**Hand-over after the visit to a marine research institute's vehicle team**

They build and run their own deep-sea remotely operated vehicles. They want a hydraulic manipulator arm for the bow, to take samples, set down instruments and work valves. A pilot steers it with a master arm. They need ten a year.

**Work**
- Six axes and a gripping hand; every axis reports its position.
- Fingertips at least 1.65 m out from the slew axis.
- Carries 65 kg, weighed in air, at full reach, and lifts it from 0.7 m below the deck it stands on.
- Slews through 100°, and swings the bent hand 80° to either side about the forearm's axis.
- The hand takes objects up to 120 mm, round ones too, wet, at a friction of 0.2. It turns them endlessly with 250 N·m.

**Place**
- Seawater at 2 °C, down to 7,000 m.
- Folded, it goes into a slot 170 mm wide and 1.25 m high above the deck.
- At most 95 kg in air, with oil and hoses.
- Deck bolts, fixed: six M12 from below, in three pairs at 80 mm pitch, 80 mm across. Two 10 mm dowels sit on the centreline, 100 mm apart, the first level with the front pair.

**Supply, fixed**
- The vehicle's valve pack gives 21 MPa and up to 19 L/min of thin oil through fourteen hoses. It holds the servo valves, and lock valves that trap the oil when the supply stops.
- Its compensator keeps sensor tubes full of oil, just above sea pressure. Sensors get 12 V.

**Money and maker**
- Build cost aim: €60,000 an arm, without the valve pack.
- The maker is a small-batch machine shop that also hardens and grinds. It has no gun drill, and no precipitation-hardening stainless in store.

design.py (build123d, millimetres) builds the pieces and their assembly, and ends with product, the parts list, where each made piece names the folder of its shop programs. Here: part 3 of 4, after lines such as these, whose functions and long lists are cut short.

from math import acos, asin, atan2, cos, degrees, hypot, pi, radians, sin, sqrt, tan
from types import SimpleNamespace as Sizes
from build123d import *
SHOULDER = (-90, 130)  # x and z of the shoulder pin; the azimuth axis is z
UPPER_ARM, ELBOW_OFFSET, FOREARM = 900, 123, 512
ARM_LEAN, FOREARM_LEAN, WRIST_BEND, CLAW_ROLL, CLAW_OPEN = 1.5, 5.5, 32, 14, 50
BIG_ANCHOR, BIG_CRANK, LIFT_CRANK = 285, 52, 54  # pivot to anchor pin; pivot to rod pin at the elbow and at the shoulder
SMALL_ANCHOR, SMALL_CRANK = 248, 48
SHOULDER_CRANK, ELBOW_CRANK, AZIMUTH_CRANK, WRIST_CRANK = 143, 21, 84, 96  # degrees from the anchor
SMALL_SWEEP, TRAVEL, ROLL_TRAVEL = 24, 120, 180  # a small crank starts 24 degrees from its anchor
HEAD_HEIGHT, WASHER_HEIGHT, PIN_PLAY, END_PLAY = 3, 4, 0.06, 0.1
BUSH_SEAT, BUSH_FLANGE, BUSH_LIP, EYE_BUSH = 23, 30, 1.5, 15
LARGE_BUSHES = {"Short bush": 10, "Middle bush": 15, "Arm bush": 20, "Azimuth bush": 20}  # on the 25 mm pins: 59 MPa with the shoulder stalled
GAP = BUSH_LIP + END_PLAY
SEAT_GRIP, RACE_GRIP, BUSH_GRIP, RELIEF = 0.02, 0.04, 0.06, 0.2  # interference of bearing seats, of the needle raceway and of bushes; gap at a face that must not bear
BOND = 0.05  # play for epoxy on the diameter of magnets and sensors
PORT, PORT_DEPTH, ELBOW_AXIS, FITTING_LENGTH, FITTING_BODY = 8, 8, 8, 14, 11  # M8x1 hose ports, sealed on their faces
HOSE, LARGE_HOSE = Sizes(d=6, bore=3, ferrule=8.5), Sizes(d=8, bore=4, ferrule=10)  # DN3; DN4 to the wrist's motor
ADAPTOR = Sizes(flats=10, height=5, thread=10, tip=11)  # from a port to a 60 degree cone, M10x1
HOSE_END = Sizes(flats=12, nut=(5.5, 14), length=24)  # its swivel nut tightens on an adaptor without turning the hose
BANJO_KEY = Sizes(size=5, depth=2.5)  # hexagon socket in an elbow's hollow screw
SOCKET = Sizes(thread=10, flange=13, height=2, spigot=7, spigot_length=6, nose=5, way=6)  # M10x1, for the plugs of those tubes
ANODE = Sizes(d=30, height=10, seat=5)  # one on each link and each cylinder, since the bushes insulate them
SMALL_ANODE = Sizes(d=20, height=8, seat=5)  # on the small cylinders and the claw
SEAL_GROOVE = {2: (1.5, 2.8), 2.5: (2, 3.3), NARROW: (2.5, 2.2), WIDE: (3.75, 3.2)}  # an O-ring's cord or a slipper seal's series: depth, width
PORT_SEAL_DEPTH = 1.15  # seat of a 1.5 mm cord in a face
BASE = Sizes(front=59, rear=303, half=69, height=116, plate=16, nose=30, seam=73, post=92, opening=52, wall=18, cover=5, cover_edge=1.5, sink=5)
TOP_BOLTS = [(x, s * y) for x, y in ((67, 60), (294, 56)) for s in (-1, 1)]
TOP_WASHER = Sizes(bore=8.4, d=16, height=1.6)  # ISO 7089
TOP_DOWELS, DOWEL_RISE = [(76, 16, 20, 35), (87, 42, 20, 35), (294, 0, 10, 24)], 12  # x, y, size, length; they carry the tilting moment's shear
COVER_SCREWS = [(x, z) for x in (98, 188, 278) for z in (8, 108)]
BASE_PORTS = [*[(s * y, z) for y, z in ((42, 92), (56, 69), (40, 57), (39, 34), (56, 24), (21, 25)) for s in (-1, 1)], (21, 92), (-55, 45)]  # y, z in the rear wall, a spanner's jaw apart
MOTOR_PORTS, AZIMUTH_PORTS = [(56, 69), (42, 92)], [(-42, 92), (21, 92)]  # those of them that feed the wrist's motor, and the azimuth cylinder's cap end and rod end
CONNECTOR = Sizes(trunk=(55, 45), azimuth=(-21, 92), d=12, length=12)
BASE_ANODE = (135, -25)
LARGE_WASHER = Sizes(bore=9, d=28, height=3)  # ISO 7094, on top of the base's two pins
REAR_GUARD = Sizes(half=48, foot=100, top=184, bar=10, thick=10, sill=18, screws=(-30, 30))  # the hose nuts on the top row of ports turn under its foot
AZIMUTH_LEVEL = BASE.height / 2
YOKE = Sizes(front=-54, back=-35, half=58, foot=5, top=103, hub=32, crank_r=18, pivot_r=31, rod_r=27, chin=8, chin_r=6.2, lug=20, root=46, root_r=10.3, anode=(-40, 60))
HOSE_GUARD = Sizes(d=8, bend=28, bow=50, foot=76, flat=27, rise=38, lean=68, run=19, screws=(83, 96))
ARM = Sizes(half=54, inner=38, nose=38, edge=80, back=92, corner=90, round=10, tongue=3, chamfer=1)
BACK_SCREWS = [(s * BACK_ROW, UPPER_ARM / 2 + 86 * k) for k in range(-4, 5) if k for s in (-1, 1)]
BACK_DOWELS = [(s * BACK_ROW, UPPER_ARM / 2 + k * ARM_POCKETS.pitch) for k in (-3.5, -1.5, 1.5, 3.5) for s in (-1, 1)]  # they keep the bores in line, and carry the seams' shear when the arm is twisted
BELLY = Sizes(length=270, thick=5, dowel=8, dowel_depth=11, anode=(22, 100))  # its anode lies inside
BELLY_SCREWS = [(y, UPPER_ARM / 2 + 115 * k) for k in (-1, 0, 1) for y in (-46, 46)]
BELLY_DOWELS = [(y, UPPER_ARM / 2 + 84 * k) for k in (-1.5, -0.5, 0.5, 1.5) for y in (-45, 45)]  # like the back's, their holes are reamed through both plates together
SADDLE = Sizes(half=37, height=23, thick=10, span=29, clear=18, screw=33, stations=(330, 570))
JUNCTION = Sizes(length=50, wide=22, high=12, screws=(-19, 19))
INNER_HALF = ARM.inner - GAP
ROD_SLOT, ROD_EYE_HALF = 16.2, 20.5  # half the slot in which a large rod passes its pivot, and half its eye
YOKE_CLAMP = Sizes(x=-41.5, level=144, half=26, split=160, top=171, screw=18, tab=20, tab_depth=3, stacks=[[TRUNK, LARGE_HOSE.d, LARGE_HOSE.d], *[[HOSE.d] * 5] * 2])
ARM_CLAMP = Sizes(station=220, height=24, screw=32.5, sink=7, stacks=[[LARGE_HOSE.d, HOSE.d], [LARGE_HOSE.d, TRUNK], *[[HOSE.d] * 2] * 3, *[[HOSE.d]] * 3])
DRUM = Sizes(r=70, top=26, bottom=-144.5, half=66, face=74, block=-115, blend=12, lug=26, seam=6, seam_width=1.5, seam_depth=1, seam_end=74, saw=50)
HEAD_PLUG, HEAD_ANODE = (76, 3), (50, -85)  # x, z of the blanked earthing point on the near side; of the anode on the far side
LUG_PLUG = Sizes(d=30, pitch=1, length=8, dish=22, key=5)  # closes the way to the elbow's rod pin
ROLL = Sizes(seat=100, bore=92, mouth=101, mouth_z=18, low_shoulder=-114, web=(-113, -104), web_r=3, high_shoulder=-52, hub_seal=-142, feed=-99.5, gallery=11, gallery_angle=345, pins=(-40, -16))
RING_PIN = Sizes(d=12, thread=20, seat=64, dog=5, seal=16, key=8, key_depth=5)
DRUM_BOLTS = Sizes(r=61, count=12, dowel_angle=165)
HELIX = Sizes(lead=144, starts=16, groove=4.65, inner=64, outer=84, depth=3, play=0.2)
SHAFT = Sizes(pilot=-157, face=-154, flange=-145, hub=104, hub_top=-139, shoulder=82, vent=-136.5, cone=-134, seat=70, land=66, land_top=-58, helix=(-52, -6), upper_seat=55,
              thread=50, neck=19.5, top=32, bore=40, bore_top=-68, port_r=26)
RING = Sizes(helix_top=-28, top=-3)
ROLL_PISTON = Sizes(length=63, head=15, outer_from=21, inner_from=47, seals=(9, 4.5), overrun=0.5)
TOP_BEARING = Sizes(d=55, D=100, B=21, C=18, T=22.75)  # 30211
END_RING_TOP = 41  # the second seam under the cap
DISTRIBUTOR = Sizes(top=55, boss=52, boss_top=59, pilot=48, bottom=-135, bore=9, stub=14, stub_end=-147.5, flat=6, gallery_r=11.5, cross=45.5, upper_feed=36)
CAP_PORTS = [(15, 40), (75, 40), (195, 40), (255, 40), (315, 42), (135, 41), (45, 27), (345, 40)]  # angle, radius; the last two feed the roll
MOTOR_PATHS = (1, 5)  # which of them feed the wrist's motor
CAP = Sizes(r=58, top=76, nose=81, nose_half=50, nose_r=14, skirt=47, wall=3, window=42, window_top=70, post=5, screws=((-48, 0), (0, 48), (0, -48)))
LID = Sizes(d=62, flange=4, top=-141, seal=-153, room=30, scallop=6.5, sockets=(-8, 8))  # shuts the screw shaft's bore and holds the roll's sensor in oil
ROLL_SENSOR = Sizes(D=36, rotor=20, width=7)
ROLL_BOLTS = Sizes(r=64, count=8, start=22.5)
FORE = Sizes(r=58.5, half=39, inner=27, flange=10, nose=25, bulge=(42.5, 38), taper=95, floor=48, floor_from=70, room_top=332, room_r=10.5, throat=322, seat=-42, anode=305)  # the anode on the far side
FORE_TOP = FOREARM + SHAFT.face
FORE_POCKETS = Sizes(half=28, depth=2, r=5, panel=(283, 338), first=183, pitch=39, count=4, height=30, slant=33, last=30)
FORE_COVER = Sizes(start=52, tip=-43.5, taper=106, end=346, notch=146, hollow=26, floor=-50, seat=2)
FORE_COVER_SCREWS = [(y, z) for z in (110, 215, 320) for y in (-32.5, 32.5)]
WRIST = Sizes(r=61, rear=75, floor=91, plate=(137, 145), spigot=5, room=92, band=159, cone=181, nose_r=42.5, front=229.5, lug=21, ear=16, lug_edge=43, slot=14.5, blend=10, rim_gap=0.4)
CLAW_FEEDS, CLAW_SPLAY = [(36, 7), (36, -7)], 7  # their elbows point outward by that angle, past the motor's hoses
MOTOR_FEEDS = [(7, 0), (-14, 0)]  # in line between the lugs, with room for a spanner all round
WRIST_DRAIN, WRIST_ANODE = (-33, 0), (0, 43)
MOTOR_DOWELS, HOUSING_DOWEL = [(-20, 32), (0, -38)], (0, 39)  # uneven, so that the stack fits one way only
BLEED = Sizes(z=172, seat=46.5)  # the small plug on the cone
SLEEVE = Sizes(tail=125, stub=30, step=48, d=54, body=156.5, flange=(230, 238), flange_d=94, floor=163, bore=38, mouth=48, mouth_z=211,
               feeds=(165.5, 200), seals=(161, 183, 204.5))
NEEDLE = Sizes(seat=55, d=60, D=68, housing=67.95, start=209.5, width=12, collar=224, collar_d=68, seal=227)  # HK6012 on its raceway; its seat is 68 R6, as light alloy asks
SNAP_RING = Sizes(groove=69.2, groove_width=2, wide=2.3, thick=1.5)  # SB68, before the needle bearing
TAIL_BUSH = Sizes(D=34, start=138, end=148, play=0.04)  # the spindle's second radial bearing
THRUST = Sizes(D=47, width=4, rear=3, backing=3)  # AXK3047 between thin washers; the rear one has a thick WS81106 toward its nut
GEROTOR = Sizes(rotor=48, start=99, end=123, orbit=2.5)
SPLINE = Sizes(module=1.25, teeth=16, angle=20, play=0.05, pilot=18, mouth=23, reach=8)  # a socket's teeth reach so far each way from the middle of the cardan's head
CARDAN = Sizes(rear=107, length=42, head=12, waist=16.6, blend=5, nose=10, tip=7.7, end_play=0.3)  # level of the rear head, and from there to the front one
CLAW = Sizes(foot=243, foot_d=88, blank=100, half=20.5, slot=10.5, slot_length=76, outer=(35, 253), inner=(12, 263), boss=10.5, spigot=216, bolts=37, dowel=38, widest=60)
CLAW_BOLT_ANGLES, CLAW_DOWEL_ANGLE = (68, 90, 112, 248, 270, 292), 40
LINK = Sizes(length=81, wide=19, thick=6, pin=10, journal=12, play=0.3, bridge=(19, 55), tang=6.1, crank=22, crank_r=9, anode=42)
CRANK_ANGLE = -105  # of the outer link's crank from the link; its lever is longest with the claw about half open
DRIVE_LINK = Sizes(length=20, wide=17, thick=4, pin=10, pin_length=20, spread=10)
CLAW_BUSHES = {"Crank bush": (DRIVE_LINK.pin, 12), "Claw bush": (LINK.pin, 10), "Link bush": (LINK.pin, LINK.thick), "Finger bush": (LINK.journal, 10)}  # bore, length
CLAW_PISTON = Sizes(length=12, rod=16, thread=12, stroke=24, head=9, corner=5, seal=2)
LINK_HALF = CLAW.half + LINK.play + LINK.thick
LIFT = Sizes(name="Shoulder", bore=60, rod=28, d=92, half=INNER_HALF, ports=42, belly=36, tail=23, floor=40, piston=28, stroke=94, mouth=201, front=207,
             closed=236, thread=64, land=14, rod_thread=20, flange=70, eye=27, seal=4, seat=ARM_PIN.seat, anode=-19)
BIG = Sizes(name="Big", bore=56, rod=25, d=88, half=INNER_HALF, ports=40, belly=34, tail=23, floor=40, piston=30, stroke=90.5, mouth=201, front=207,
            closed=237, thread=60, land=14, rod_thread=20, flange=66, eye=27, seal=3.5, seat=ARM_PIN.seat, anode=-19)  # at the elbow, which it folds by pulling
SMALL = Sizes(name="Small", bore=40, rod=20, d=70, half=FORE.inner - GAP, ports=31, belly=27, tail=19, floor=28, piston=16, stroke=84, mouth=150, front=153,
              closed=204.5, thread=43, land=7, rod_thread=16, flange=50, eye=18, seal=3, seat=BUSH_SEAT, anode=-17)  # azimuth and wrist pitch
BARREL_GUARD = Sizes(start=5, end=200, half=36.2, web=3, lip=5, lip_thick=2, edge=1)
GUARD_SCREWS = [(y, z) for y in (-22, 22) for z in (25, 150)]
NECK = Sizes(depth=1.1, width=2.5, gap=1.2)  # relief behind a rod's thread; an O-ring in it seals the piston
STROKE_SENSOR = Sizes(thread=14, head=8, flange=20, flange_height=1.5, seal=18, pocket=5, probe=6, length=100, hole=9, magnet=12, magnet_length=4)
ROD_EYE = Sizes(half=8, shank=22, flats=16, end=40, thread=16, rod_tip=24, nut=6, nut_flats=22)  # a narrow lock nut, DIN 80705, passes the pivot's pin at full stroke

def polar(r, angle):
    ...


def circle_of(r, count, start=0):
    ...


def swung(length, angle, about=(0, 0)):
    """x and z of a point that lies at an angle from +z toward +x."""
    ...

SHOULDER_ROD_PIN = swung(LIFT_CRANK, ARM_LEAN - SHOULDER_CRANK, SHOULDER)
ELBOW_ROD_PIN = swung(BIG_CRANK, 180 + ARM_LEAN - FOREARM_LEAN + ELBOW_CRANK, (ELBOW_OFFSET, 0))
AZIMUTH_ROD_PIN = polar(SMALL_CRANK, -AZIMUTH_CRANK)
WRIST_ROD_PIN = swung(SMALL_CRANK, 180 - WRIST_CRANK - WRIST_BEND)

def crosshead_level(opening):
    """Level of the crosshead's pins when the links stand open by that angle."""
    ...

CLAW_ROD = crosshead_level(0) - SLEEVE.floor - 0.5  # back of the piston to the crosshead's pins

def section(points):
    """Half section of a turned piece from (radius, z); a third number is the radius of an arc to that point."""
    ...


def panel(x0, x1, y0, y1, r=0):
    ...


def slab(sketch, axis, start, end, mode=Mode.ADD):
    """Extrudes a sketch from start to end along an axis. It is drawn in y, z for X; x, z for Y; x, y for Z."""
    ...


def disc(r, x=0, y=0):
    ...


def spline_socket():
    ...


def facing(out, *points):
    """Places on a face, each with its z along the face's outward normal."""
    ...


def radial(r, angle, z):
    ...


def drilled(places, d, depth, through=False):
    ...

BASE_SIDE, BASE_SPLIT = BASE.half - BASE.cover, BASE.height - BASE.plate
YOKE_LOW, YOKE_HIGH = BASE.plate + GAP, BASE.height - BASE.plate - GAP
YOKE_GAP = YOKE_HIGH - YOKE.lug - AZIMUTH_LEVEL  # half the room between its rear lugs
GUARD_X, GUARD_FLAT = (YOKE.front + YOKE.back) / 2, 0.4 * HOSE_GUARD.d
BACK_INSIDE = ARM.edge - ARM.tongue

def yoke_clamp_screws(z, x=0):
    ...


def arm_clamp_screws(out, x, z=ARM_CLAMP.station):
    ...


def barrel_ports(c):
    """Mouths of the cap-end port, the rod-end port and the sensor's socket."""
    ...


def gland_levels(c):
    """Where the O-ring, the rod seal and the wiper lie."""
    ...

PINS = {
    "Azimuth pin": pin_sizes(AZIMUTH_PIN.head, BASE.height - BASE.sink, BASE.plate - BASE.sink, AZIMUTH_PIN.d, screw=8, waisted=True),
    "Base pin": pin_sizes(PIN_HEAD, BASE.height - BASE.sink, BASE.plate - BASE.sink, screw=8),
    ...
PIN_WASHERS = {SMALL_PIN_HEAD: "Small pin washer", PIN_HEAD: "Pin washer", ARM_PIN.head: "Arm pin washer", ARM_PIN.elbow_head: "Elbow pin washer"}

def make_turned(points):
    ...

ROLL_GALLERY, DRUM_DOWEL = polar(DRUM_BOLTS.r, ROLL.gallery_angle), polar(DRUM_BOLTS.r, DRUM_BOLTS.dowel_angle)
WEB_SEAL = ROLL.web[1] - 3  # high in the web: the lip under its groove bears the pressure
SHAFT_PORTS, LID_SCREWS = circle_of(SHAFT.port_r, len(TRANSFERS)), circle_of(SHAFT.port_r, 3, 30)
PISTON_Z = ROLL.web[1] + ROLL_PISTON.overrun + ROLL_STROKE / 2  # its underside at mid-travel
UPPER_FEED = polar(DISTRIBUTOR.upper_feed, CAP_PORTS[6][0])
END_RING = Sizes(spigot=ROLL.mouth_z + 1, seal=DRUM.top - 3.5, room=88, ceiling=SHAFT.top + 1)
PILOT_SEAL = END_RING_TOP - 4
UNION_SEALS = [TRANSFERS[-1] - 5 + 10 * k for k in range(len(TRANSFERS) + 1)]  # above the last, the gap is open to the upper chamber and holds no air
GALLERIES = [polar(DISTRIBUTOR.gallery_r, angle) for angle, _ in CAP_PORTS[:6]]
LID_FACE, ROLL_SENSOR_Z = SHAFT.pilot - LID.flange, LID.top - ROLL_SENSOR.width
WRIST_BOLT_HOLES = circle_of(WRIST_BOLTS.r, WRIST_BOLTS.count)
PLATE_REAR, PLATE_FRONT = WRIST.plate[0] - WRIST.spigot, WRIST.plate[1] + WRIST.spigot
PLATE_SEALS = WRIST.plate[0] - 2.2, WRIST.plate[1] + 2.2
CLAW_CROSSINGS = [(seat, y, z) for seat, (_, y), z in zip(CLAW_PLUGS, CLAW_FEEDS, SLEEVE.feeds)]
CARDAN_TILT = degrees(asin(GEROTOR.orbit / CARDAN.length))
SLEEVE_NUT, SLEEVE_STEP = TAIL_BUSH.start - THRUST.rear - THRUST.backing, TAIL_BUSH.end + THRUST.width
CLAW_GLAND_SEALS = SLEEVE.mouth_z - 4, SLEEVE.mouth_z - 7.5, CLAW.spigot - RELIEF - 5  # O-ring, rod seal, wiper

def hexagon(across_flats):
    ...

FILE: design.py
def make_lock_nut():
    r = ROD_EYE.nut_flats / 2
    with BuildPart() as nut:
        slab(hexagon(ROD_EYE.nut_flats) - disc(ROD_EYE.thread / 2), "Z", 0, ROD_EYE.nut)
        revolve(section([(0, 0), (r, 0), (r + 2, 1.1), (r + 2, ROD_EYE.nut - 1.1), (r, ROD_EYE.nut), (0, ROD_EYE.nut)]), axis=Axis.Z, mode=Mode.INTERSECT)
    return nut.part


def make_slotted_nut(d, outside, width):
    with BuildPart() as nut:
        revolve(section([(d / 2, 0), (outside / 2 - 4, 0), (outside / 2, 2.5), (outside / 2, width), (d / 2, width)]), axis=Axis.Z)
        with PolarLocations(outside / 2, 4):
            Box(4.5, 5.5, 2 * width, mode=Mode.SUBTRACT)
    return nut.part


def cup_track(b):
    """The cup's track in a tapered roller bearing whose cone has its back at z = 0."""
    return (b.D / 2 - 2, b.T - b.C), (b.D / 2 - 6, b.T)


def make_bearing_cone(b):
    (r0, z0), (r1, z1) = cup_track(b)
    return make_turned([(b.d / 2, 0), (r0 - 7, 0), (r0 - 0.03, z0), (r1 + 0.47, z1 - b.C / 8), (b.d / 2 + 4, b.B), (b.d / 2, b.B)])


def make_bearing_cup(b):
    (r0, z0), (r1, z1) = cup_track(b)
    return make_turned([(r0, z0), (b.D / 2, z0), (b.D / 2, z1), (r1, z1)])


def make_stroke_sensor():
    s = STROKE_SENSOR
    with BuildPart() as sensor:
        revolve(section([(0, -s.head), (s.thread / 2, -s.head), (s.thread / 2, -s.flange_height), (s.flange / 2, -s.flange_height), (s.flange / 2, 0),
                         (s.probe / 2, 0), (s.probe / 2, s.length), (0, s.length)]), axis=Axis.Z)
        drilled(facing("+Z", *[(*p, 0) for p in circle_of(4.7, 2)]), 2, 3)  # for a tubular pin spanner
    return sensor.part


def make_adaptor():
    a = ADAPTOR
    with BuildPart() as adaptor:
        slab(disc(PORT / 2), "Z", -PORT_DEPTH, 0)
        slab(hexagon(a.flats + 0.1), "Z", 0, a.height)
        slab(disc(a.thread / 2), "Z", a.height, a.tip)
        slab(disc(LARGE_HOSE.bore / 2 + 0.1), "Z", -PORT_DEPTH, a.tip, Mode.SUBTRACT)
    return adaptor.part


def make_fitting(hose):
    """A hose end with its swivel nut, in its adaptor's coordinates."""
    e = HOSE_END
    with BuildPart() as fitting:
        slab(hexagon(e.flats), "Z", *e.nut)
        slab(disc(hose.ferrule / 2), "Z", e.nut[1], e.length)
        slab(disc(ADAPTOR.thread / 2), "Z", 0, ADAPTOR.tip, Mode.SUBTRACT)
        slab(disc(hose.bore / 2 + 0.1), "Z", 0, e.length, Mode.SUBTRACT)
    return fitting.part


def make_snap_ring():
    s = SNAP_RING
    with BuildPart() as ring:
        slab(disc(s.groove / 2) - disc(s.groove / 2 - s.wide) - panel(0, s.groove, -3, 3), "Z", 0, s.thick)
    return ring.part


def make_elbow_fitting(hose):
    """Its tail points along +x."""
    r, top = FITTING_BODY / 2, ELBOW_AXIS + 5.5
    with BuildPart() as fitting:
        revolve(section([(0, -PORT_DEPTH), (PORT / 2, -PORT_DEPTH), (PORT / 2, 0), (r, 0), (r, top - 0.3), (r - 0.3, top), (0, top)]), axis=Axis.Z)
        slab(disc(hose.ferrule / 2, 0, ELBOW_AXIS), "X", 0, FITTING_LENGTH)
        slab(disc(hose.bore / 2 + 0.3), "Z", -PORT_DEPTH, ELBOW_AXIS + 2.2, Mode.SUBTRACT)
        slab(hexagon(BANJO_KEY.size), "Z", top - BANJO_KEY.depth, top, Mode.SUBTRACT)
        slab(disc(hose.bore / 2 + 0.1, 0, ELBOW_AXIS), "X", 0, FITTING_LENGTH, Mode.SUBTRACT)
    return fitting.part


PLUG_SPIGOT = SOCKET.height - SOCKET.spigot_length


def plug_nose(play=0.0):
    """The keyed insert with the contacts."""
    return disc(SOCKET.nose / 2 + play) - panel(SOCKET.nose / 2 - 0.6 + play, SOCKET.nose, -SOCKET.nose, SOCKET.nose)


def make_socket():
    s = SOCKET
    with BuildPart() as socket:
        slab(disc(s.thread / 2), "Z", -PORT_DEPTH, 0)
        slab(disc(s.flange / 2) & hexagon(s.flange - 1), "Z", 0, s.height)
        slab(disc(s.spigot / 2), "Z", PLUG_SPIGOT, s.height, Mode.SUBTRACT)
        slab(plug_nose(0.1), "Z", -PORT_DEPTH, PLUG_SPIGOT, Mode.SUBTRACT)
    return socket.part


def make_sensor_plug(angled):
    """In its socket's coordinates; oil passes through it beside the contacts. An angled one has its tail along +x."""
    s, way = SOCKET, 1.25
    with BuildPart() as plug:
        slab(plug_nose(), "Z", -PORT_DEPTH + 1, PLUG_SPIGOT)
        slab(disc(s.spigot / 2), "Z", PLUG_SPIGOT, s.height)
        slab(disc(FITTING_BODY / 2), "Z", s.height, ELBOW_AXIS + 5)
        if angled:
            slab(disc(HOSE.ferrule / 2, 0, ELBOW_AXIS), "X", 0, FITTING_LENGTH)
            slab(disc(way, 0, ELBOW_AXIS), "X", 0, FITTING_LENGTH, Mode.SUBTRACT)
        else:
            slab(disc(HOSE.ferrule / 2), "Z", s.height, FITTING_LENGTH)
        slab(disc(way + 0.2), "Z", -PORT_DEPTH, ELBOW_AXIS + 2 if angled else FITTING_LENGTH, Mode.SUBTRACT)
    return plug.part


def make_connector():
    """Screws in from inside; its keyed socket lies flush with the rear wall."""
    with BuildPart() as connector:
        slab(disc(CONNECTOR.d / 2), "Z", -BASE.wall, 0)
        slab(hexagon(14), "Z", 0, 4)
        slab(disc(6.9), "Z", 4, CONNECTOR.length)
        slab(disc(4.5) - panel(3.5, 5, -1, 1), "Z", -BASE.wall, -BASE.wall + 8, Mode.SUBTRACT)
        slab(disc(2), "Z", -BASE.wall, CONNECTOR.length, Mode.SUBTRACT)
    return connector.part


def make_junction():
    j = JUNCTION
    with BuildPart() as junction:
        slab(panel(-j.wide / 2, j.wide / 2, -j.length / 2, j.length / 2, 4), "X", 0, j.high)
        drilled(facing("+X", *[(j.high, 0, z) for z in j.screws]), 4.5, j.high)
    return junction.part

def make_roll_sensor():
    """Its lip keeps the rotor in."""
    s, lip = ROLL_SENSOR, DISTRIBUTOR.stub_end - ROLL_SENSOR_Z - 0.05
    room, r = s.rotor / 2 + 0.05, (s.D - BOND) / 2
    return make_turned([(room - 2, 0), (r, 0), (r, s.width), (room, s.width), (room, lip), (room - 2, lip)])


def make_roll_sensor_rotor():
    """It slides onto the flat of the distribution shaft's stub."""
    d = DISTRIBUTOR
    with BuildPart() as rotor:
        slab(disc(ROLL_SENSOR.rotor / 2), "Z", 0, LID.top - d.stub_end)
        slab(disc(d.stub / 2 + 0.02) - panel(d.flat + 0.01, d.stub, -d.stub, d.stub), "Z", 0, LID.top - d.stub_end, Mode.SUBTRACT)
    return rotor.part


def make_gerotor_case():
    """Stator, rollers and valve plate, shortened, with a case drain and with the claw's oil led through."""
    g, z0, z1, r = GEROTOR, WRIST.floor, PLATE_REAR, WRIST.room / 2 - 0.1
    room, mouth = g.rotor / 2 + g.orbit + 0.05, SPLINE.mouth / 2 + g.orbit
    with BuildPart() as case:
        revolve(section([(0, z0), (r - 0.5, z0), (r, z0 + 0.5), (r, z1), (24, z1), (24, g.end + 1.5), (mouth, g.end + 1.5), (mouth, g.end + 0.05),
                         (room, g.end + 0.05), (room, g.start - 0.05), (0, g.start - 0.05)]), axis=Axis.Z)
        drilled(facing("+Z", *[(*p, z1) for p in CLAW_FEEDS]), 4, z1 - z0)
        drilled(facing("+Z", (*WRIST_DRAIN, z1)), SOCKET.way, z1 - z0)
        drilled(facing("+X", (-23, 0, z1 - 4)), 4, -23 - WRIST_DRAIN[0])
        drilled(facing("-Z", *[(*p, z0) for p in MOTOR_FEEDS]), 4, g.start - z0)
        drilled(facing("+Z", *[(*p, z1) for p in MOTOR_DOWELS]) + facing("-Z", *[(*p, z0) for p in MOTOR_DOWELS]), 6.15, 9)
    return case.part


def make_gerotor_rotor():
    g, mouth = GEROTOR, CARDAN.rear + SPLINE.reach
    with BuildPart() as rotor:
        slab(disc(g.rotor / 2), "Z", g.start, g.end)
        slab(spline_socket(), "Z", g.start, mouth, Mode.SUBTRACT)
        slab(disc(SPLINE.mouth / 2), "Z", mouth, g.end, Mode.SUBTRACT)
    return rotor.part


# ================================================================ Where the links stand
WORLD = Location()
ARM_AT = Pos(SHOULDER[0], 0, SHOULDER[1]) * Rot(0, ARM_LEAN, 0)
HEAD_AT = ARM_AT * Pos(0, 0, UPPER_ARM) * Rot(0, FOREARM_LEAN - ARM_LEAN, 0) * Pos(-ELBOW_OFFSET, 0, 0)
FORE_AT = HEAD_AT * Pos(0, 0, -FOREARM)
WRIST_AT = FORE_AT * Rot(0, 180 + WRIST_BEND, 0)
CLAW_AT = WRIST_AT * Rot(0, 0, CLAW_ROLL)
FLIP, TO_NEAR, TO_FAR = Rot(180, 0, 0), Rot(90, 0, 0), Rot(-90, 0, 0)  # turn +z to -z, to -y and to +y
CLEAR = 350  # far enough to be clear of most sub-assemblies

PLACES, BODIES, JOINS, JOINTS, LOOPS, CABLES = {}, {"base": []}, [], [], [], []


def point(frame, x=0, y=0, z=0):
    return (frame * Pos(x, y, z)).position


def way(frame, x=0, y=0, z=0):
    return point(frame, x, y, z) - frame.position


def on_y(frame, at, y=0):
    return frame * Pos(at[0], y, at[1])


def aimed(origin, target, x_toward):
    """A frame with z from origin to target."""
    z = (target - origin).normalized()
    return Plane(origin=origin, z_dir=z, x_dir=x_toward - z * z.dot(x_toward)).location


def last(name):
    return f"{name}-{len(PLACES[name])}"


def fit(name, body, places, come=(0, 0, 1), travel=CLEAR, press=None, glue=None, path=None, **more):
    """Enters copies of a piece and gives the steps that put them in; come and path are in the piece's own coordinates."""
    steps = []
    for place in places if isinstance(places, list) else [places]:
        PLACES.setdefault(name, []).append(place)
        BODIES.setdefault(body, []).append(last(name))
        if press or glue:
            JOINS.append([last(name), press or glue, "press" if press else "glue"])
        move = {"path": [list(way(place, *leg)) for leg in path]} if path else {"from": [round(v, 6) for v in way(place, *come)], "travel": travel}
        if steps and all(steps[-1].get(k) == v for k, v in move.items()):
            steps[-1]["put"].append(last(name))
        else:
            steps.append({"put": [last(name)], **move, **more})
    return steps


def together(first, second):
    """The two parts of a bought unit go in as one."""
    first[0]["put"] += second[0]["put"]
    return first


def group(name, steps, frame, come=(0, 0, 1), travel=CLEAR, path=None, **more):
    move = {"path": [list(way(frame, *leg)) for leg in path]} if path else {"from": list(way(frame, *come)), "travel": travel}
    return [{"group": name, "steps": steps}, {"put": ["@" + name], **move, **more}]


def o_ring(d, cord, body, frame, levels, come=(0, 0, 1)):
    """O-rings in the grooves of a shaft of size d."""
    bore = d - 2 * SEAL_GROOVE[cord][0]
    return fit(f"O-ring {bore:g}x{cord:g}", body, [frame * Pos(0, 0, z) for z in levels], come)


def slipper(kind, d, body, frame, levels, come=(0, 0, 1)):
    return fit(f"{kind} {d:g}", body, [frame * Pos(0, 0, z) for z in levels], come)


def port_seals(body, frame, spots, z, out=1, size="5x1.5"):
    return fit(f"O-ring {size}", body, [frame * Pos(x, y, z - out * PORT_SEAL_DEPTH / 2) for x, y in spots], (0, 0, out))


def neck_seal(thread, body, frame, shoulder):
    """The O-ring between a rod and its piston."""
    return fit(f"O-ring {thread - 2.5:g}x1.5", body, frame * Pos(0, 0, shoulder - NECK.width / 2), (0, 0, -1))


def bushes(name, body, host, frame, half):
    """A flanged bush from each side of an eye whose bore runs along y."""
    return fit(name, body, [frame * Pos(0, -half, 0) * TO_NEAR, frame * Pos(0, half, 0) * TO_FAR], press=host)


def pin(name, body, place, cheek=None):
    """A pin from the side of its head, pressed the last of the way into that cheek; then its washer and screw from the other side."""
    p = PINS[name]
    end, steps = place * Pos(0, 0, -p.span - END_PLAY) * FLIP, fit(name, body, place, press=cheek)
    if p.screw == 8:
        return steps + fit("Large washer M8", body, end) + fit("Cap screw M8x16, thread lock", body, end * Pos(0, 0, LARGE_WASHER.height))
    return steps + fit(PIN_WASHERS[p.head], body, end) + fit("Countersunk screw M6x16, thread lock", body, end * Pos(0, 0, WASHER_HEIGHT))


def sleeves(name, body, host, frame, half):
    """A plain bush from each side of a bore that runs along y, or just one if it is as long as the bore."""
    ends = [frame * Pos(0, -half, 0) * TO_NEAR, frame * Pos(0, half, 0) * TO_FAR]
    return fit(name, body, ends[:1] if CLAW_BUSHES[name][1] > half else ends, press=host)


def anode(body, place, small=False):
    return fit("Small anode" if small else "Anode", body, place) + fit("Cap screw M4x10", body, place * Pos(0, 0, (SMALL_ANODE if small else ANODE).seat))


def plugged(kind, body, places):
    """A sensor socket at each place, and in it the plug of a tube."""
    return fit("Sensor socket", body, places) + fit(f"{kind} plug", body, places)


def hinge(name, on, moves, at, axis, limits=None):
    JOINTS.append({"name": name, "type": "hinge", "on": on, "moves": moves, "at": list(at), "axis": list(axis), **({"range": limits} if limits else {})})


def loop(first, second, at, axis):
    LOOPS.append({"between": [first, second], "at": list(at), "axis": list(axis)})


def cylinder(name, c, parent, child, anchor, rod_pin, ports, tails=(0, 0, -1)):
    """Builds a cylinder between two pins. The rod end's elbow points back toward the anchor; the cap end's and the sensor's plug point along tails."""
    size, barrel, rod, down = c.name, f"{name} barrel", f"{name} rod", (0, 0, -1)
    at, length = aimed(anchor, rod_pin, ports), (rod_pin - anchor).length
    back, eye = at * Pos(0, 0, length - c.closed + c.floor), at * Pos(0, 0, length)
    ring, seal, wiper = gland_levels(c)
    steps = fit(f"{size} barrel", barrel, at)
    shell = last(f"{size} barrel")
    steps += bushes("Long bush" if c is SMALL else "Arm bush", barrel, shell, at, c.half) + port_seals(barrel, at, [(0, 0)], c.floor - STROKE_SENSOR.flange_height, size="14x1.5")
    steps += fit("Stroke sensor", barrel, at * Pos(0, 0, c.floor)) + anode(barrel, at * Pos(c.anode, 0, -c.tail) * FLIP, c is SMALL)
    gland = fit(f"{size} gland", barrel, at) + o_ring(c.bore, 2.5, barrel, at, [ring], come=down)
    gland += fit(f"{size} rod seal", barrel, at * Pos(0, 0, seal), down) + fit(f"{size} wiper", barrel, at * Pos(0, 0, wiper))
    piston = fit(f"{size} piston", rod, back) + slipper("Piston seal", c.bore, rod, back, [c.piston / 2 + 1.5])
    inner = fit(f"{size} rod", rod, back)
    inner += fit("Sensor magnet", rod, back, down, glue=last(f"{size} rod"))
    inner += group(f"{name} gland", gland, at, down) + neck_seal(c.rod_thread, rod, back, c.piston) + group(f"{name} piston", piston, at, down)
    if c is SMALL:
        inner += fit("Rod lock nut", rod, eye * Pos(0, 0, -ROD_EYE.end - ROD_EYE.nut)) + fit("Rod eye", rod, eye)
        inner += fit("Eye bush", rod, eye * Pos(0, EYE_BUSH / 2, 0) * TO_NEAR, press=last("Rod eye"))
    else:
        inner += bushes("Arm bush", rod, last(f"{size} rod"), eye, ROD_EYE_HALF)
        steps += fit("Barrel guard", barrel, at * Pos(-c.belly, 0, 0), (-1, 0, 0))
        steps += fit("Cover screw M4x8", barrel, [at * p for p in facing("-X", *[(-c.belly - BARREL_GUARD.web, y, z) for y, z in GUARD_SCREWS])])
    steps += group(f"{name} rod", inner, at)
    elbows = [at * Plane(origin=p, x_dir=tail, z_dir=(1, 0, 0)).location for p, tail in zip(barrel_ports(c), (tails, down, tails))]
    steps += plugged("Angle", barrel, elbows[2]) + fit("Elbow fitting", barrel, elbows[:2])
    hinge(f"{name} anchor", parent, barrel, anchor, way(at, y=1))
    JOINTS.append({"name": f"{name} stroke", "type": "slide", "on": barrel, "moves": rod, "at": list(anchor), "axis": list(way(at, z=1))})
    loop(rod, child, rod_pin, way(at, y=1))
    return Sizes(steps=steps, at=at, body=barrel, elbows=elbows, by=[shell, last(f"{size} piston")])


def build_base():
    b, level = BASE, AZIMUTH_LEVEL
    hinge("azimuth", "base", "yoke", (0, 0, level), (0, 0, 1), [-TRAVEL / 2, TRAVEL / 2])
    steps = fit("Base frame", "base", WORLD) + anode("base", Pos(*BASE_ANODE, b.plate))
    inside = lambda y, z: Plane(origin=(b.rear - b.wall, y, z), x_dir=(0, 1, 0), z_dir=(-1, 0, 0)).location
    hose_ends = lambda ports: [step for p in ports for step in fit("Large hose fitting" if p in MOTOR_PORTS else "Hose fitting", "base", inside(*p), travel=40)]
    steps += fit("Connector", "base", inside(*CONNECTOR.trunk), travel=40) + fit("Port adaptor", "base", [inside(*p) for p in BASE_PORTS], travel=40)
    steps += hose_ends(sorted((p for p in BASE_PORTS if p[1] < level + SMALL.half), key=lambda p: p[1]))
    for x, y, d, length in TOP_DOWELS:
        steps += fit(f"Dowel {d}x{length}", "base", Pos(x, y, BASE_SPLIT + DOWEL_RISE - length), press="Base frame-1")
    azimuth = cylinder("azimuth", SMALL, "base", "yoke", Vector(SMALL_ANCHOR, 0, level), Vector(*AZIMUTH_ROD_PIN, level), Vector(0, 1, 0), tails=(0, -1, 0))
    yoke = fit("Yoke", "yoke", WORLD) + bushes("Azimuth bush", "yoke", "Yoke-1", Pos(0, 0, level) * TO_NEAR, YOKE_HIGH - level)
    yoke += bushes("Arm bush", "yoke", "Yoke-1", on_y(WORLD, SHOULDER), INNER_HALF) + anode("yoke", facing("+X", (YOKE.back, *YOKE.anode))[0])
    yoke += group("azimuth cylinder", azimuth.steps, WORLD, (1, 0, 0))
    yoke += fit("Azimuth spacer", "yoke", [Pos(*AZIMUTH_ROD_PIN, z) for z in (level - YOKE_GAP, level + ROD_EYE.half + END_PLAY)], (0, -1, 0))
    yoke += pin("Azimuth rod pin", "yoke", Pos(*AZIMUTH_ROD_PIN, YOKE_HIGH - WASHER_HEIGHT), "Yoke-1")
    steps += fit("Anchor spacer", "base", Pos(SMALL_ANCHOR, 0, b.plate)) + group("yoke", yoke, WORLD) + fit("Connector", "base", inside(*CONNECTOR.azimuth), travel=40)
    steps += hose_ends([p for p in BASE_PORTS if p[1] > level + SMALL.half]) + fit("Anchor spacer", "base", Pos(SMALL_ANCHOR, 0, level + SMALL.half + GAP))
    steps += fit("Base top", "base", WORLD) + fit("Washer M8", "base", [Pos(*p, b.height) for p in TOP_BOLTS])
    steps += fit("Cap screw M8x35, A4-80 stainless", "base", [Pos(*p, b.height + TOP_WASHER.height) for p in TOP_BOLTS])
    steps += pin("Azimuth pin", "base", Pos(0, 0, b.sink) * FLIP, "Base frame-1") + pin("Base pin", "base", Pos(SMALL_ANCHOR, 0, b.sink) * FLIP, "Base frame-1")
    for side in (WORLD, Pos(0, 0, b.height) * FLIP):
        steps += fit("Base cover", "base", side * Pos(0, -b.half, 0), (0, -1, 0))
        steps += fit("Cover screw M5x14", "base", [side * on_y(WORLD, p, -b.half) * TO_NEAR for p in COVER_SCREWS])
    steps += fit("Rear guard", "base", Pos(b.rear, 0, 0), (1, 0, 0))
    steps += fit("Countersunk screw M6x20", "base", facing("+X", *[(b.rear + REAR_GUARD.thick, y, b.height - b.plate / 2) for y in REAR_GUARD.screws]))
    clamp, seats = Pos(YOKE_CLAMP.x, 0, 0), yoke_clamp_screws(YOKE_CLAMP.top, YOKE_CLAMP.x)
    steps += fit("Clamp post", "yoke", clamp) + fit("Clamp cap", "yoke", clamp) + fit("Washer M6", "yoke", seats)
    steps += fit("Cap screw M6x80, thread lock", "yoke", [seat * Pos(0, 0, 1.6) for seat in seats])
    steps += fit("Hose guard", "yoke", WORLD)
    for s, out in ((-1, "-Y"), (1, "+Y")):
        steps += fit("Button screw M5x10, thread lock", "yoke", facing(out, *[(GUARD_X, s * (YOKE.half + GUARD_FLAT), z) for z in HOSE_GUARD.screws]))
    return steps, azimuth


def build_upper_arm():
    at, body = ARM_AT, "upper arm"
    hinge("shoulder", "yoke", body, at.position, (0, -1, 0), [0, TRAVEL])
    shoulder = cylinder("shoulder", LIFT, body, "yoke", point(at, z=BIG_ANCHOR), on_y(WORLD, SHOULDER_ROD_PIN).position, Vector(1, 0, 0))
    steps = group("shoulder cylinder", shoulder.steps, WORLD, (-1, 0, 0))
    steps += pin("Rod pin", "yoke", on_y(WORLD, SHOULDER_ROD_PIN, INNER_HALF - WASHER_HEIGHT) * TO_FAR, "Yoke-1")
    arm = fit("Back plate", body, at) + fit("Hose saddle", body, [at * Pos(BACK_INSIDE, 0, z) for z in SADDLE.stations], (-1, 0, 0))
    arm += fit("Cap screw M4x30", body, [at * p for p in facing("-X", *[(BACK_INSIDE - SADDLE.height, s * SADDLE.screw, z) for s in (-1, 1) for z in SADDLE.stations])])
    for name, side in (("near", at), ("far", at * Pos(0, 0, UPPER_ARM) * FLIP)):
        plate = fit("Side plate", body, side)
        plate += fit("Dowel 6x16", body, [side * p for p in facing("+X", *[(ARM.edge - 10, y, z) for y, z in BACK_DOWELS if y < 0])], press=last("Side plate"))
        plate += fit("Dowel 8x18", body, [side * p for p in facing("-X", *[(BELLY.dowel_depth - ARM.nose, y, z) for y, z in BELLY_DOWELS if y < 0])], press=last("Side plate"))
        arm += group(f"{name} side plate", plate, at, (-1, 0, 0))
    arm += fit("Cap screw M5x16", body, [at * p for p in facing("+X", *[(ARM.back - 6, y, z) for y, z in BACK_SCREWS])])
    arm += fit("Arm clamp", body, at * Pos(BACK_INSIDE, 0, ARM_CLAMP.station), (-1, 0, 0))
    arm += fit("Cap screw M5x16", body, [at * p for p in arm_clamp_screws("+X", ARM.back - ARM_CLAMP.sink)])
    middle = at * Pos(-ARM.nose, 0, UPPER_ARM / 2)
    belly = fit("Belly plate", body, middle) + fit("Cable junction", body, middle, (1, 0, 0)) + anode(body, middle * facing("+X", (0, *BELLY.anode))[0])
    belly += fit("Cap screw M4x16", body, [middle * p for p in facing("+X", *[(JUNCTION.high, 0, z) for z in JUNCTION.screws])])
    arm += group("belly", belly, at, (-1, 0, 0))
    arm += fit("Button screw M5x12", body, [at * p for p in facing("-X", *[(-ARM.nose - BELLY.thick, y, z) for y, z in BELLY_SCREWS])])
    steps += group("upper arm", arm, at, travel=2 * CLEAR)
    for z in (0, BIG_ANCHOR):
        steps += pin("Arm pin", body, at * Pos(0, -ARM.half, z) * TO_NEAR, "Side plate-1")
    return steps, shoulder


def by_size(name, paths, places):
    """The fittings of the paths, as (name, places): DN3, and DN4 for the wrist's motor."""
    return [(kind, [p for k, p in zip(paths, places) if (k in MOTOR_PATHS) == large]) for kind, large in ((name, False), (f"Large {name.lower()}", True))]


def build_roll_actuator():
    at, head, shaft, down = HEAD_AT, "elbow head", "forearm", (0, 0, -1)
    axis, z, d = way(at, z=1), lambda level: at * Pos(0, 0, level), DISTRIBUTOR
    hinge("forearm roll", head, shaft, at.position, axis, [-ROLL_TRAVEL / 2, ROLL_TRAVEL / 2])  # 2.5 degrees further the piston lands on the web or the helix ring
    JOINTS.append({"name": "roll piston", "type": "screw", "on": head, "moves": "roll piston", "at": list(at.position), "axis": list(axis), "pitch": HELIX.lead,
                   "range": [-ROLL_TRAVEL / 4, ROLL_TRAVEL / 4]})
    steps = fit("Elbow head", head, at)
    elbow = at * Pos(ELBOW_OFFSET, 0, 0)
    for s, outward, inward in ((-1, TO_NEAR, TO_FAR), (1, TO_FAR, TO_NEAR)):
        for name, place in (("Middle bush", elbow * Pos(0, s * INNER_HALF, 0) * outward), ("Short bush", elbow * Pos(0, s * (ARM.half + GAP), 0) * inward)):
            steps += fit(name, head, place, press="Elbow head-1", path=[(0, 0, LARGE_BUSHES[name] + 1), (CLEAR, 0, 0)])
    steps += fit("Plug M6", head, [at * p for p in facing("+X", (DRUM.face, ROLL_GALLERY[1], ROLL.feed)) + facing("-Y", (HEAD_PLUG[0], -DRUM.half, HEAD_PLUG[1]))])
    steps += anode(head, at * facing("+Y", (HEAD_ANODE[0], DRUM.half, HEAD_ANODE[1]))[0]) + fit("Dowel 6x28", head, at * Pos(*DRUM_DOWEL, DRUM.top - 8), press="Elbow head-1")
    steps += slipper("Land seal", SHAFT.land, head, at, [WEB_SEAL], down) + fit("Lower bearing cup", head, z(SHAFT.cone), down, press="Elbow head-1")
    steps += slipper("Shaft seal", SHAFT.hub, head, at, [ROLL.hub_seal], down)
    rotor = fit("Screw shaft", shaft, at) + fit("Lower bearing cone", shaft, z(SHAFT.cone), press="Screw shaft-1")
    outlets = [at * Pos(*p, SHAFT.pilot) * FLIP for p in SHAFT_PORTS]
    rotor += fit("Port adaptor", shaft, outlets) + fit("Dowel 6x16", shaft, at * Pos(ROLL_BOLTS.r, 0, SHAFT.flange - 16), down, press="Screw shaft-1")
    steps += group("screw shaft", rotor, at, down)
    piston = fit("Helical piston", "roll piston", at) + slipper("Piston seal", ROLL.bore, "roll piston", at, [PISTON_Z + ROLL_PISTON.seals[0]], down)
    piston += slipper("Land seal", SHAFT.land, "roll piston", at, [PISTON_Z + ROLL_PISTON.seals[1]], down)
    steps += group("roll piston", piston, at, lead=-HELIX.lead, at=list(at.position))
    steps += fit("Helix ring", head, at, lead=HELIX.lead, at=list(at.position))
    for seat in facing("+X", *[(RING_PIN.seat, 0, level) for level in ROLL.pins]):
        steps += port_seals(head, at * seat, [(0, 0)], 0, size="12x1.5") + fit("Ring pin", head, at * seat)
    top = z(RING.top + TOP_BEARING.T) * FLIP
    steps += fit("Upper bearing cup", head, top, down, press="Elbow head-1") + fit("Upper bearing cone", shaft, top, down, press="Screw shaft-1")
    steps += fit("Bearing nut KM10", shaft, z(RING.top + TOP_BEARING.T)) + port_seals(head, at, [ROLL_GALLERY], DRUM.top, size="12x1.5")
    ring = fit("End ring", head, at) + o_ring(ROLL.mouth, 2, head, at, [END_RING.seal], come=down)
    steps += group("end ring", ring + port_seals(head, at, [ROLL_GALLERY, UPPER_FEED], END_RING_TOP), at)
    core = fit("Distribution shaft", head, at) + fit("Plug M8x1", head, [at * Pos(*p, d.boss_top) for p in GALLERIES] + [at * Pos(*p, d.bottom) * FLIP for p in GALLERIES])
    core += fit("Plug M6", head, [at * radial(DRUM.r - 0.3, angle, d.cross)[0] for angle, _ in CAP_PORTS]) + o_ring(d.pilot, 2, head, at, [PILOT_SEAL], come=down)
    for level in sorted(UNION_SEALS, reverse=True):
        core += slipper("Union seal", SHAFT.bore, head, at, [level], down)
    steps += group("distribution shaft", core, at)
    steps += fit("Cap screw M8x35, A4-80 stainless", head, [at * Pos(*p, d.top - 8.5) for p in circle_of(DRUM_BOLTS.r, DRUM_BOLTS.count)])
    lid = fit("Shaft lid", shaft, at) + o_ring(SHAFT.bore, 2, shaft, at, [LID.seal]) + plugged("Straight", shaft, [at * Pos(0, y, LID_FACE) * FLIP for y in LID.sockets])
    lid += together(fit("Roll sensor", shaft, z(ROLL_SENSOR_Z), glue="Shaft lid-1"), fit("Roll sensor rotor", head, z(d.stub_end)))
    steps += group("shaft lid", lid, at, down) + fit("Cap screw M4x10, thread lock", shaft, [at * Pos(*p, LID_FACE) * FLIP for p in LID_SCREWS])
    for name, places in by_size("Hose fitting", range(6), outlets):
        steps += fit(name, shaft, places)
    steps += plugged("Angle", head, CAP_PLUG)
    for name, places in by_size("Elbow fitting", range(8), CAP_ELBOWS):
        steps += fit(name, head, places)
    return steps + fit("Drum cap", head, at) + fit("Cover screw M4x25", head, [at * Pos(*p, CAP.top) for p in CAP.screws])


CAP_ELBOWS, CAP_PLUG = [HEAD_AT * Pos(*polar(r, angle), DISTRIBUTOR.boss_top) for angle, r in CAP_PORTS], HEAD_AT * Pos(0, 0, DISTRIBUTOR.boss_top)


def build_elbow():
    pivot, anchor = ARM_AT * Pos(0, 0, UPPER_ARM), ARM_AT * Pos(0, 0, UPPER_ARM - BIG_ANCHOR)
    hinge("elbow", "upper arm", "elbow head", pivot.position, (0, 1, 0), [0, TRAVEL])
    head, rod_pin = build_roll_actuator(), on_y(HEAD_AT, ELBOW_ROD_PIN)
    elbow = cylinder("elbow", BIG, "upper arm", "elbow head", anchor.position, rod_pin.position, Vector(1, 0, 0))
    head += group("elbow cylinder", elbow.steps, HEAD_AT, (1, 0, 0)) + pin("Rod pin", "elbow head", rod_pin * Pos(0, -INNER_HALF + WASHER_HEIGHT, 0) * TO_NEAR, "Elbow head-1")
    head += fit("Lug plug", "elbow head", [rod_pin * Pos(0, s * (DRUM.half - LUG_PLUG.length), 0) * turn for s, turn in ((-1, TO_NEAR), (1, TO_FAR))])
    steps = group("elbow head", head, ARM_AT, travel=2 * CLEAR)
    steps += pin("Elbow pin", "upper arm", pivot * Pos(0, -DRUM.half, 0) * TO_NEAR) + pin("Arm pin", "upper arm", anchor * Pos(0, -ARM.half, 0) * TO_NEAR, "Side plate-1")
    return steps, elbow


def claw_screws(body, frame, half):
    ends = [frame * Pos(0, -half, 0) * TO_NEAR, frame * Pos(0, half, 0) * TO_FAR]
    return fit("Washer M6", body, ends) + fit("Button screw M6x12, thread lock", body, [end * Pos(0, 0, 1.6) for end in ends])


def build_claw():
    """Body, crosshead, gland and piston go into the claw cylinder as one; the fingers follow when its screws are in."""
    at, axis, level = CLAW_AT, way(CLAW_AT, y=1), crosshead_level(CLAW_OPEN)
    back = at * Pos(0, 0, level - CLAW_ROD)
    JOINTS.append({"name": "claw", "type": "slide", "on": "claw body", "moves": "crosshead", "at": list(at.position), "axis": list(way(at, z=1)),
                   "range": [round(crosshead_level(0.1) - level, 2), round(crosshead_level(CLAW.widest) - level, 2)]})
    linkage, stubs, pivots, fingers = fit("Claw crosshead", "crosshead", back), [], [], []
    for s in (-1, 1):
        linkage += sleeves("Crank bush", "crosshead", "Claw crosshead-1", at * Pos(s * DRIVE_LINK.spread, 0, level), LINK.tang - END_PLAY)
    for n, side in enumerate((at, at * Rot(0, 0, 180)), 1):
        outer, inner, drive, finger = f"outer link {n}", f"inner link {n}", f"drive link {n}", f"finger {n}"
        outer_at, inner_at = (on_y(side, p) * Rot(0, CLAW_OPEN, 0) for p in (CLAW.outer, CLAW.inner))
        crank, cross = on_y(outer_at, swung(LINK.crank, CRANK_ANGLE)), side * Pos(DRIVE_LINK.spread, 0, level)
        drive_at, outer_end, inner_end = aimed(cross.position, crank.position, way(side, x=1)), outer_at * Pos(0, 0, LINK.length), inner_at * Pos(0, 0, LINK.length)
        hinge(outer, "claw body", outer, outer_at.position, axis)
        hinge(inner, "claw body", inner, inner_at.position, axis)
        hinge(finger, outer, finger, outer_end.position, axis)
        hinge(drive, "crosshead", drive, cross.position, axis)
        loop(drive, outer, crank.position, axis)
        loop(inner, finger, inner_end.position, axis)
        link = fit("Outer link", outer, outer_at) + anode(outer, outer_at * facing("-X", (-LINK.wide / 2, 0, LINK.anode))[0], small=True)
        linkage += group(outer, link + sleeves("Crank bush", outer, last("Outer link"), crank, LINK.tang - END_PLAY), outer_at)
        for s in (-1, 1):
            linkage += fit("Drive link", drive, drive_at * Pos(0, s * (LINK.tang + DRIVE_LINK.thick / 2), 0), (0, s, 0))
        for end in (0, DRIVE_LINK.length):
            linkage += fit("Hardened dowel", drive, drive_at * Pos(0, DRIVE_LINK.pin_length / 2, end) * TO_NEAR, press=last("Drive link"))
            JOINS.append([last("Hardened dowel"), f"Drive link-{2 * n - 1}", "press"])
        stubs += sleeves("Claw bush", "claw body", "Claw body-1", outer_at, CLAW.half)
        pivots += fit("Claw pin", outer, outer_at * TO_NEAR, press=last("Outer link"))
        fingers += claw_screws(outer, outer_at, LINK_HALF + END_PLAY)
        hand = fit("Finger", finger, inner_end * Rot(0, -CLAW_OPEN, 0))
        hand += sleeves("Finger bush", finger, last("Finger"), inner_end, CLAW.half) + sleeves("Claw bush", finger, last("Finger"), outer_end, CLAW.half)
        hand += fit("Finger pin", inner, inner_end * TO_NEAR)
        fingers += group(finger, hand, side) + fit("Claw pin", outer, outer_end * TO_NEAR, press=last("Outer link")) + claw_screws(outer, outer_end, LINK_HALF + END_PLAY)
        for s, turn in ((-1, TO_NEAR), (1, TO_FAR)):
            stubs += fit("Link stub", "claw body", inner_at * Pos(0, s * CLAW.half, 0) * turn, press="Claw body-1")
            place = inner_at * Pos(0, s * (LINK_HALF - LINK.thick / 2), 0)
            link = fit("Inner link", inner, place)
            fingers += group(last("Inner link").lower(), link + sleeves("Link bush", inner, last("Inner link"), place, LINK.thick / 2), place, (0, s, 0))
        fingers += claw_screws("claw body", inner_at, LINK_HALF + END_PLAY) + claw_screws(inner, inner_end, LINK_HALF)
    steps = fit("Claw body", "claw body", at) + stubs + group("claw linkage", linkage, at) + pivots
    gland = fit("Claw gland", "claw body", at) + o_ring(SLEEVE.bore, 2.5, "claw body", at, CLAW_GLAND_SEALS[:1], come=(0, 0, -1))
    gland += fit("Claw rod seal", "claw body", at * Pos(0, 0, CLAW_GLAND_SEALS[1]), (0, 0, -1)) + fit("Claw wiper", "claw body", at * Pos(0, 0, CLAW_GLAND_SEALS[2]))
    piston = fit("Claw piston", "crosshead", back) + slipper("Piston seal", SLEEVE.bore, "crosshead", back, [CLAW_PISTON.length / 2 + 1.5])
    steps += group("claw gland", gland, at, (0, 0, -1)) + neck_seal(CLAW_PISTON.thread, "crosshead", back, CLAW_PISTON.length)
    steps = group("claw", steps + group("claw piston", piston, at, (0, 0, -1)), at)
    return steps + fit("Countersunk screw M6x12", "claw body", [at * Pos(*polar(CLAW.bolts, a), CLAW.foot) for a in CLAW_BOLT_ANGLES]) + fingers


WRIST_ELBOWS = [WRIST_AT * Plane(origin=(*p, WRIST.rear), x_dir=(*polar(-1, -s * CLAW_SPLAY), 0), z_dir=(0, 0, -1)).location for p, s in zip(CLAW_FEEDS, (1, -1))]

def build_wrist():
    at, wrist, rotor, rear = WRIST_AT, "wrist", "claw body", (0, 0, -1)
    z, turned = lambda level: at * Pos(0, 0, level), lambda level: CLAW_AT * Pos(0, 0, level)
    hinge("wrist pitch", "forearm", wrist, at.position, (0, 1, 0), [WRIST_CRANK - SMALL_SWEEP - TRAVEL, WRIST_CRANK - SMALL_SWEEP])
    hinge("wrist roll", wrist, rotor, at.position, way(at, z=1))
    steps = fit("Wrist housing", wrist, at) + fit("Plug M4", wrist, [at * p for p in facing("+X", *CLAW_CROSSINGS) + facing("-Y", (0, -BLEED.seat, BLEED.z))])
    for level in SLEEVE.seals:
        steps += slipper("Shaft seal", SLEEVE.d, wrist, at, [level])
    steps += fit("Needle bearing", wrist, z(NEEDLE.start), press="Wrist housing-1") + fit("Snap ring", wrist, z(NEEDLE.start + NEEDLE.width))
    steps += slipper("Shaft seal", NEEDLE.collar_d, wrist, at, [NEEDLE.seal])
    sleeve = fit("Claw cylinder", rotor, CLAW_AT) + fit("Needle raceway", rotor, turned(NEEDLE.start), rear, press="Claw cylinder-1")
    sleeve += fit("Dowel 6x12", rotor, [CLAW_AT * Pos(*p, CLAW.foot - 12) for p in circle_of(CLAW.dowel, 2, CLAW_DOWEL_ANGLE)], press="Claw cylinder-1")
    steps += group("claw cylinder", sleeve, at)
    steps += together(fit("Wrist sensor", wrist, z(PLATE_FRONT), rear, glue="Wrist housing-1"), fit("Wrist sensor rotor", rotor, turned(PLATE_FRONT), rear, glue="Claw cylinder-1"))
    steps += fit("Thrust bearing", wrist, z(TAIL_BUSH.end), rear) + port_seals(wrist, at, CLAW_FEEDS, PLATE_FRONT, -1)
    plate = fit("Wrist plate", wrist, at) + fit("Tail bush", wrist, z(TAIL_BUSH.start + RELIEF), press="Wrist plate-1")
    plate += o_ring(WRIST.room, 2, wrist, at, PLATE_SEALS[:1], come=rear) + o_ring(WRIST.room, 2, wrist, at, PLATE_SEALS[1:])
    plate += fit("Dowel 6x12", wrist, at * Pos(*HOUSING_DOWEL, PLATE_FRONT - 6), press="Wrist plate-1")
    plate += fit("Dowel 6x16", wrist, [at * Pos(*p, PLATE_REAR - 8.5) for p in MOTOR_DOWELS], rear, press="Wrist plate-1") + port_seals(wrist, at, CLAW_FEEDS, PLATE_REAR, -1)
    steps += group("wrist plate", plate, at, rear) + fit("Rear thrust bearing", wrist, z(SLEEVE_NUT + THRUST.backing), rear)
    steps += fit("Backing washer", rotor, turned(SLEEVE_NUT), rear) + fit("Bearing nut KM6", rotor, turned(SLEEVE_NUT) * FLIP)
    orbit = CLAW_AT * Pos(GEROTOR.orbit, 0, 0)
    x, along = swung(-1, CARDAN_TILT)
    steps += fit("Coupling shaft", rotor, orbit * Pos(0, 0, CARDAN.rear) * Rot(0, -CARDAN_TILT, 0), (x, 0, along))
    steps += together(fit("Gerotor case", wrist, at, rear), fit("Gerotor rotor", rotor, orbit, rear))
    cover = fit("Wrist cover", wrist, at) + bushes("Flanged bush", wrist, "Wrist cover-1", at, SMALL.half) + port_seals(wrist, at, CLAW_FEEDS + MOTOR_FEEDS, WRIST.floor)
    cover += fit("Dowel 6x16", wrist, [at * Pos(*p, WRIST.floor - 7.5) for p in MOTOR_DOWELS], press="Wrist cover-1")
    steps += group("wrist cover", cover, at, rear) + fit("Cap screw M6x80, A4-80 stainless", wrist, [at * Pos(*p, WRIST.rear) * FLIP for p in WRIST_BOLT_HOLES])
    inlets = [at * Pos(*p, WRIST.rear) * FLIP for p in MOTOR_FEEDS]
    steps += fit("Port adaptor", wrist, inlets) + fit("Large hose fitting", wrist, inlets) + fit("Elbow fitting", wrist, WRIST_ELBOWS)
    steps += plugged("Straight", wrist, at * Pos(*WRIST_DRAIN, WRIST.rear) * FLIP) + anode(wrist, at * Pos(*WRIST_ANODE, WRIST.rear) * FLIP)
    return steps + build_claw()


def build_forearm():
    at, body, rod_pin = FORE_AT, "forearm", on_y(WRIST_AT, WRIST_ROD_PIN)
    steps = fit("Forearm", body, at, (0, 0, -1)) + anode(body, at * facing("+Y", (0, FORE.half - FORE_POCKETS.depth, FORE.anode))[0])
    steps += fit("Cap screw M6x18, A4-80 stainless", body, [at * Pos(*p, FORE_TOP - FORE.flange) * FLIP for p in circle_of(ROLL_BOLTS.r, ROLL_BOLTS.count, ROLL_BOLTS.start)])
    wrist = build_wrist()
    pitch = cylinder("wrist", SMALL, body, "wrist", point(at, z=SMALL_ANCHOR), rod_pin.position, Vector(1, 0, 0))
    steps += group("wrist cylinder", pitch.steps, at, (-1, 0, 0)) + pin("Forearm pin", body, at * Pos(0, -FORE.half, SMALL_ANCHOR) * TO_NEAR, "Forearm-1")
    steps += group("hand", wrist, at, (0, 0, -1)) + pin("Forearm pin", body, at * Pos(0, -FORE.half, 0) * TO_NEAR, "Forearm-1")
    steps += fit("Wrist spacer", "wrist", [rod_pin * Pos(0, y, 0) * TO_NEAR for y in (WRIST.slot, -ROD_EYE.half - END_PLAY)], (0.96, 0.28, 0))
    steps += pin("Wrist rod pin", "wrist", rod_pin * Pos(0, -SMALL.half + WASHER_HEIGHT, 0) * TO_NEAR, "Wrist cover-1")
    steps += fit("Forearm cover", body, at, path=[(0, 0, -5), (-CLEAR, 0, 0)])
    return steps + fit("Cap screw M4x10, thread lock", body, [at * p for p in facing("-X", *[(FORE.seat - FORE_COVER.seat, y, z) for y, z in FORE_COVER_SCREWS])]), pitch


# ================================================================ Hoses and leads
def lay(d, corners):
    """A line through (body, corner): straights joined by bends."""
    spots = [p for _, p in corners]
    runs = [(b - a) for a, b in zip(spots, spots[1:])]
    tangents = [0] + [tan(radians(a.get_angle(b)) / 2) for a, b in zip(runs, runs[1:])] + [0]
    through = [(corners[0][0], spots[0], runs[0])]
    for k in range(1, len(runs)):
        room = min(runs[i].length / (tangents[i] + tangents[i + 1] + 1e-9) for i in (k - 1, k))
        back = tangents[k] * min(0.98 * room, 3.5 * d)
        if back > 1:
            bend = [(corners[k][0], spots[k] - runs[k - 1].normalized() * back, runs[k - 1]), (corners[k][0], spots[k] + runs[k].normalized() * back, runs[k])]
            through += bend[(bend[0][1] - through[-1][1]).length < 1:]  # a bend that follows at once on another shares its end
        else:
            through.append((corners[k][0], spots[k], runs[k - 1].normalized() + runs[k].normalized()))
    through.append((corners[-1][0], spots[-1], runs[-1]))
    CABLES.append({"d": d, "finish": "black rubber", "through": [[body, [round(v, 2) for v in p], [round(v, 4) for v in along.normalized()]] for body, p, along in through]})


def via(body, frame, *spots):
    return [(body, point(frame, *p)) for p in spots]


def into(body, elbow, run=14):
    """The last two corners of a line that ends in an elbow."""
    return via(body, elbow, (FITTING_LENGTH + run, 0, ELBOW_AXIS), (FITTING_LENGTH, 0, ELBOW_AXIS))


def beside(spine, offset):
    """The corners of a line that keeps its place in a bundle."""
    spots, out = [p for _, p in spine], []
    runs = [(b - a).normalized() for a, b in zip(spots, spots[1:])]
    for (body, p), before, after in zip(spine, runs[:1] + runs, runs + runs[-1:]):
        mitre = before + after
        offset -= before * (offset.dot(mitre) / before.dot(mitre))
        out.append((body, p + offset))
    return out
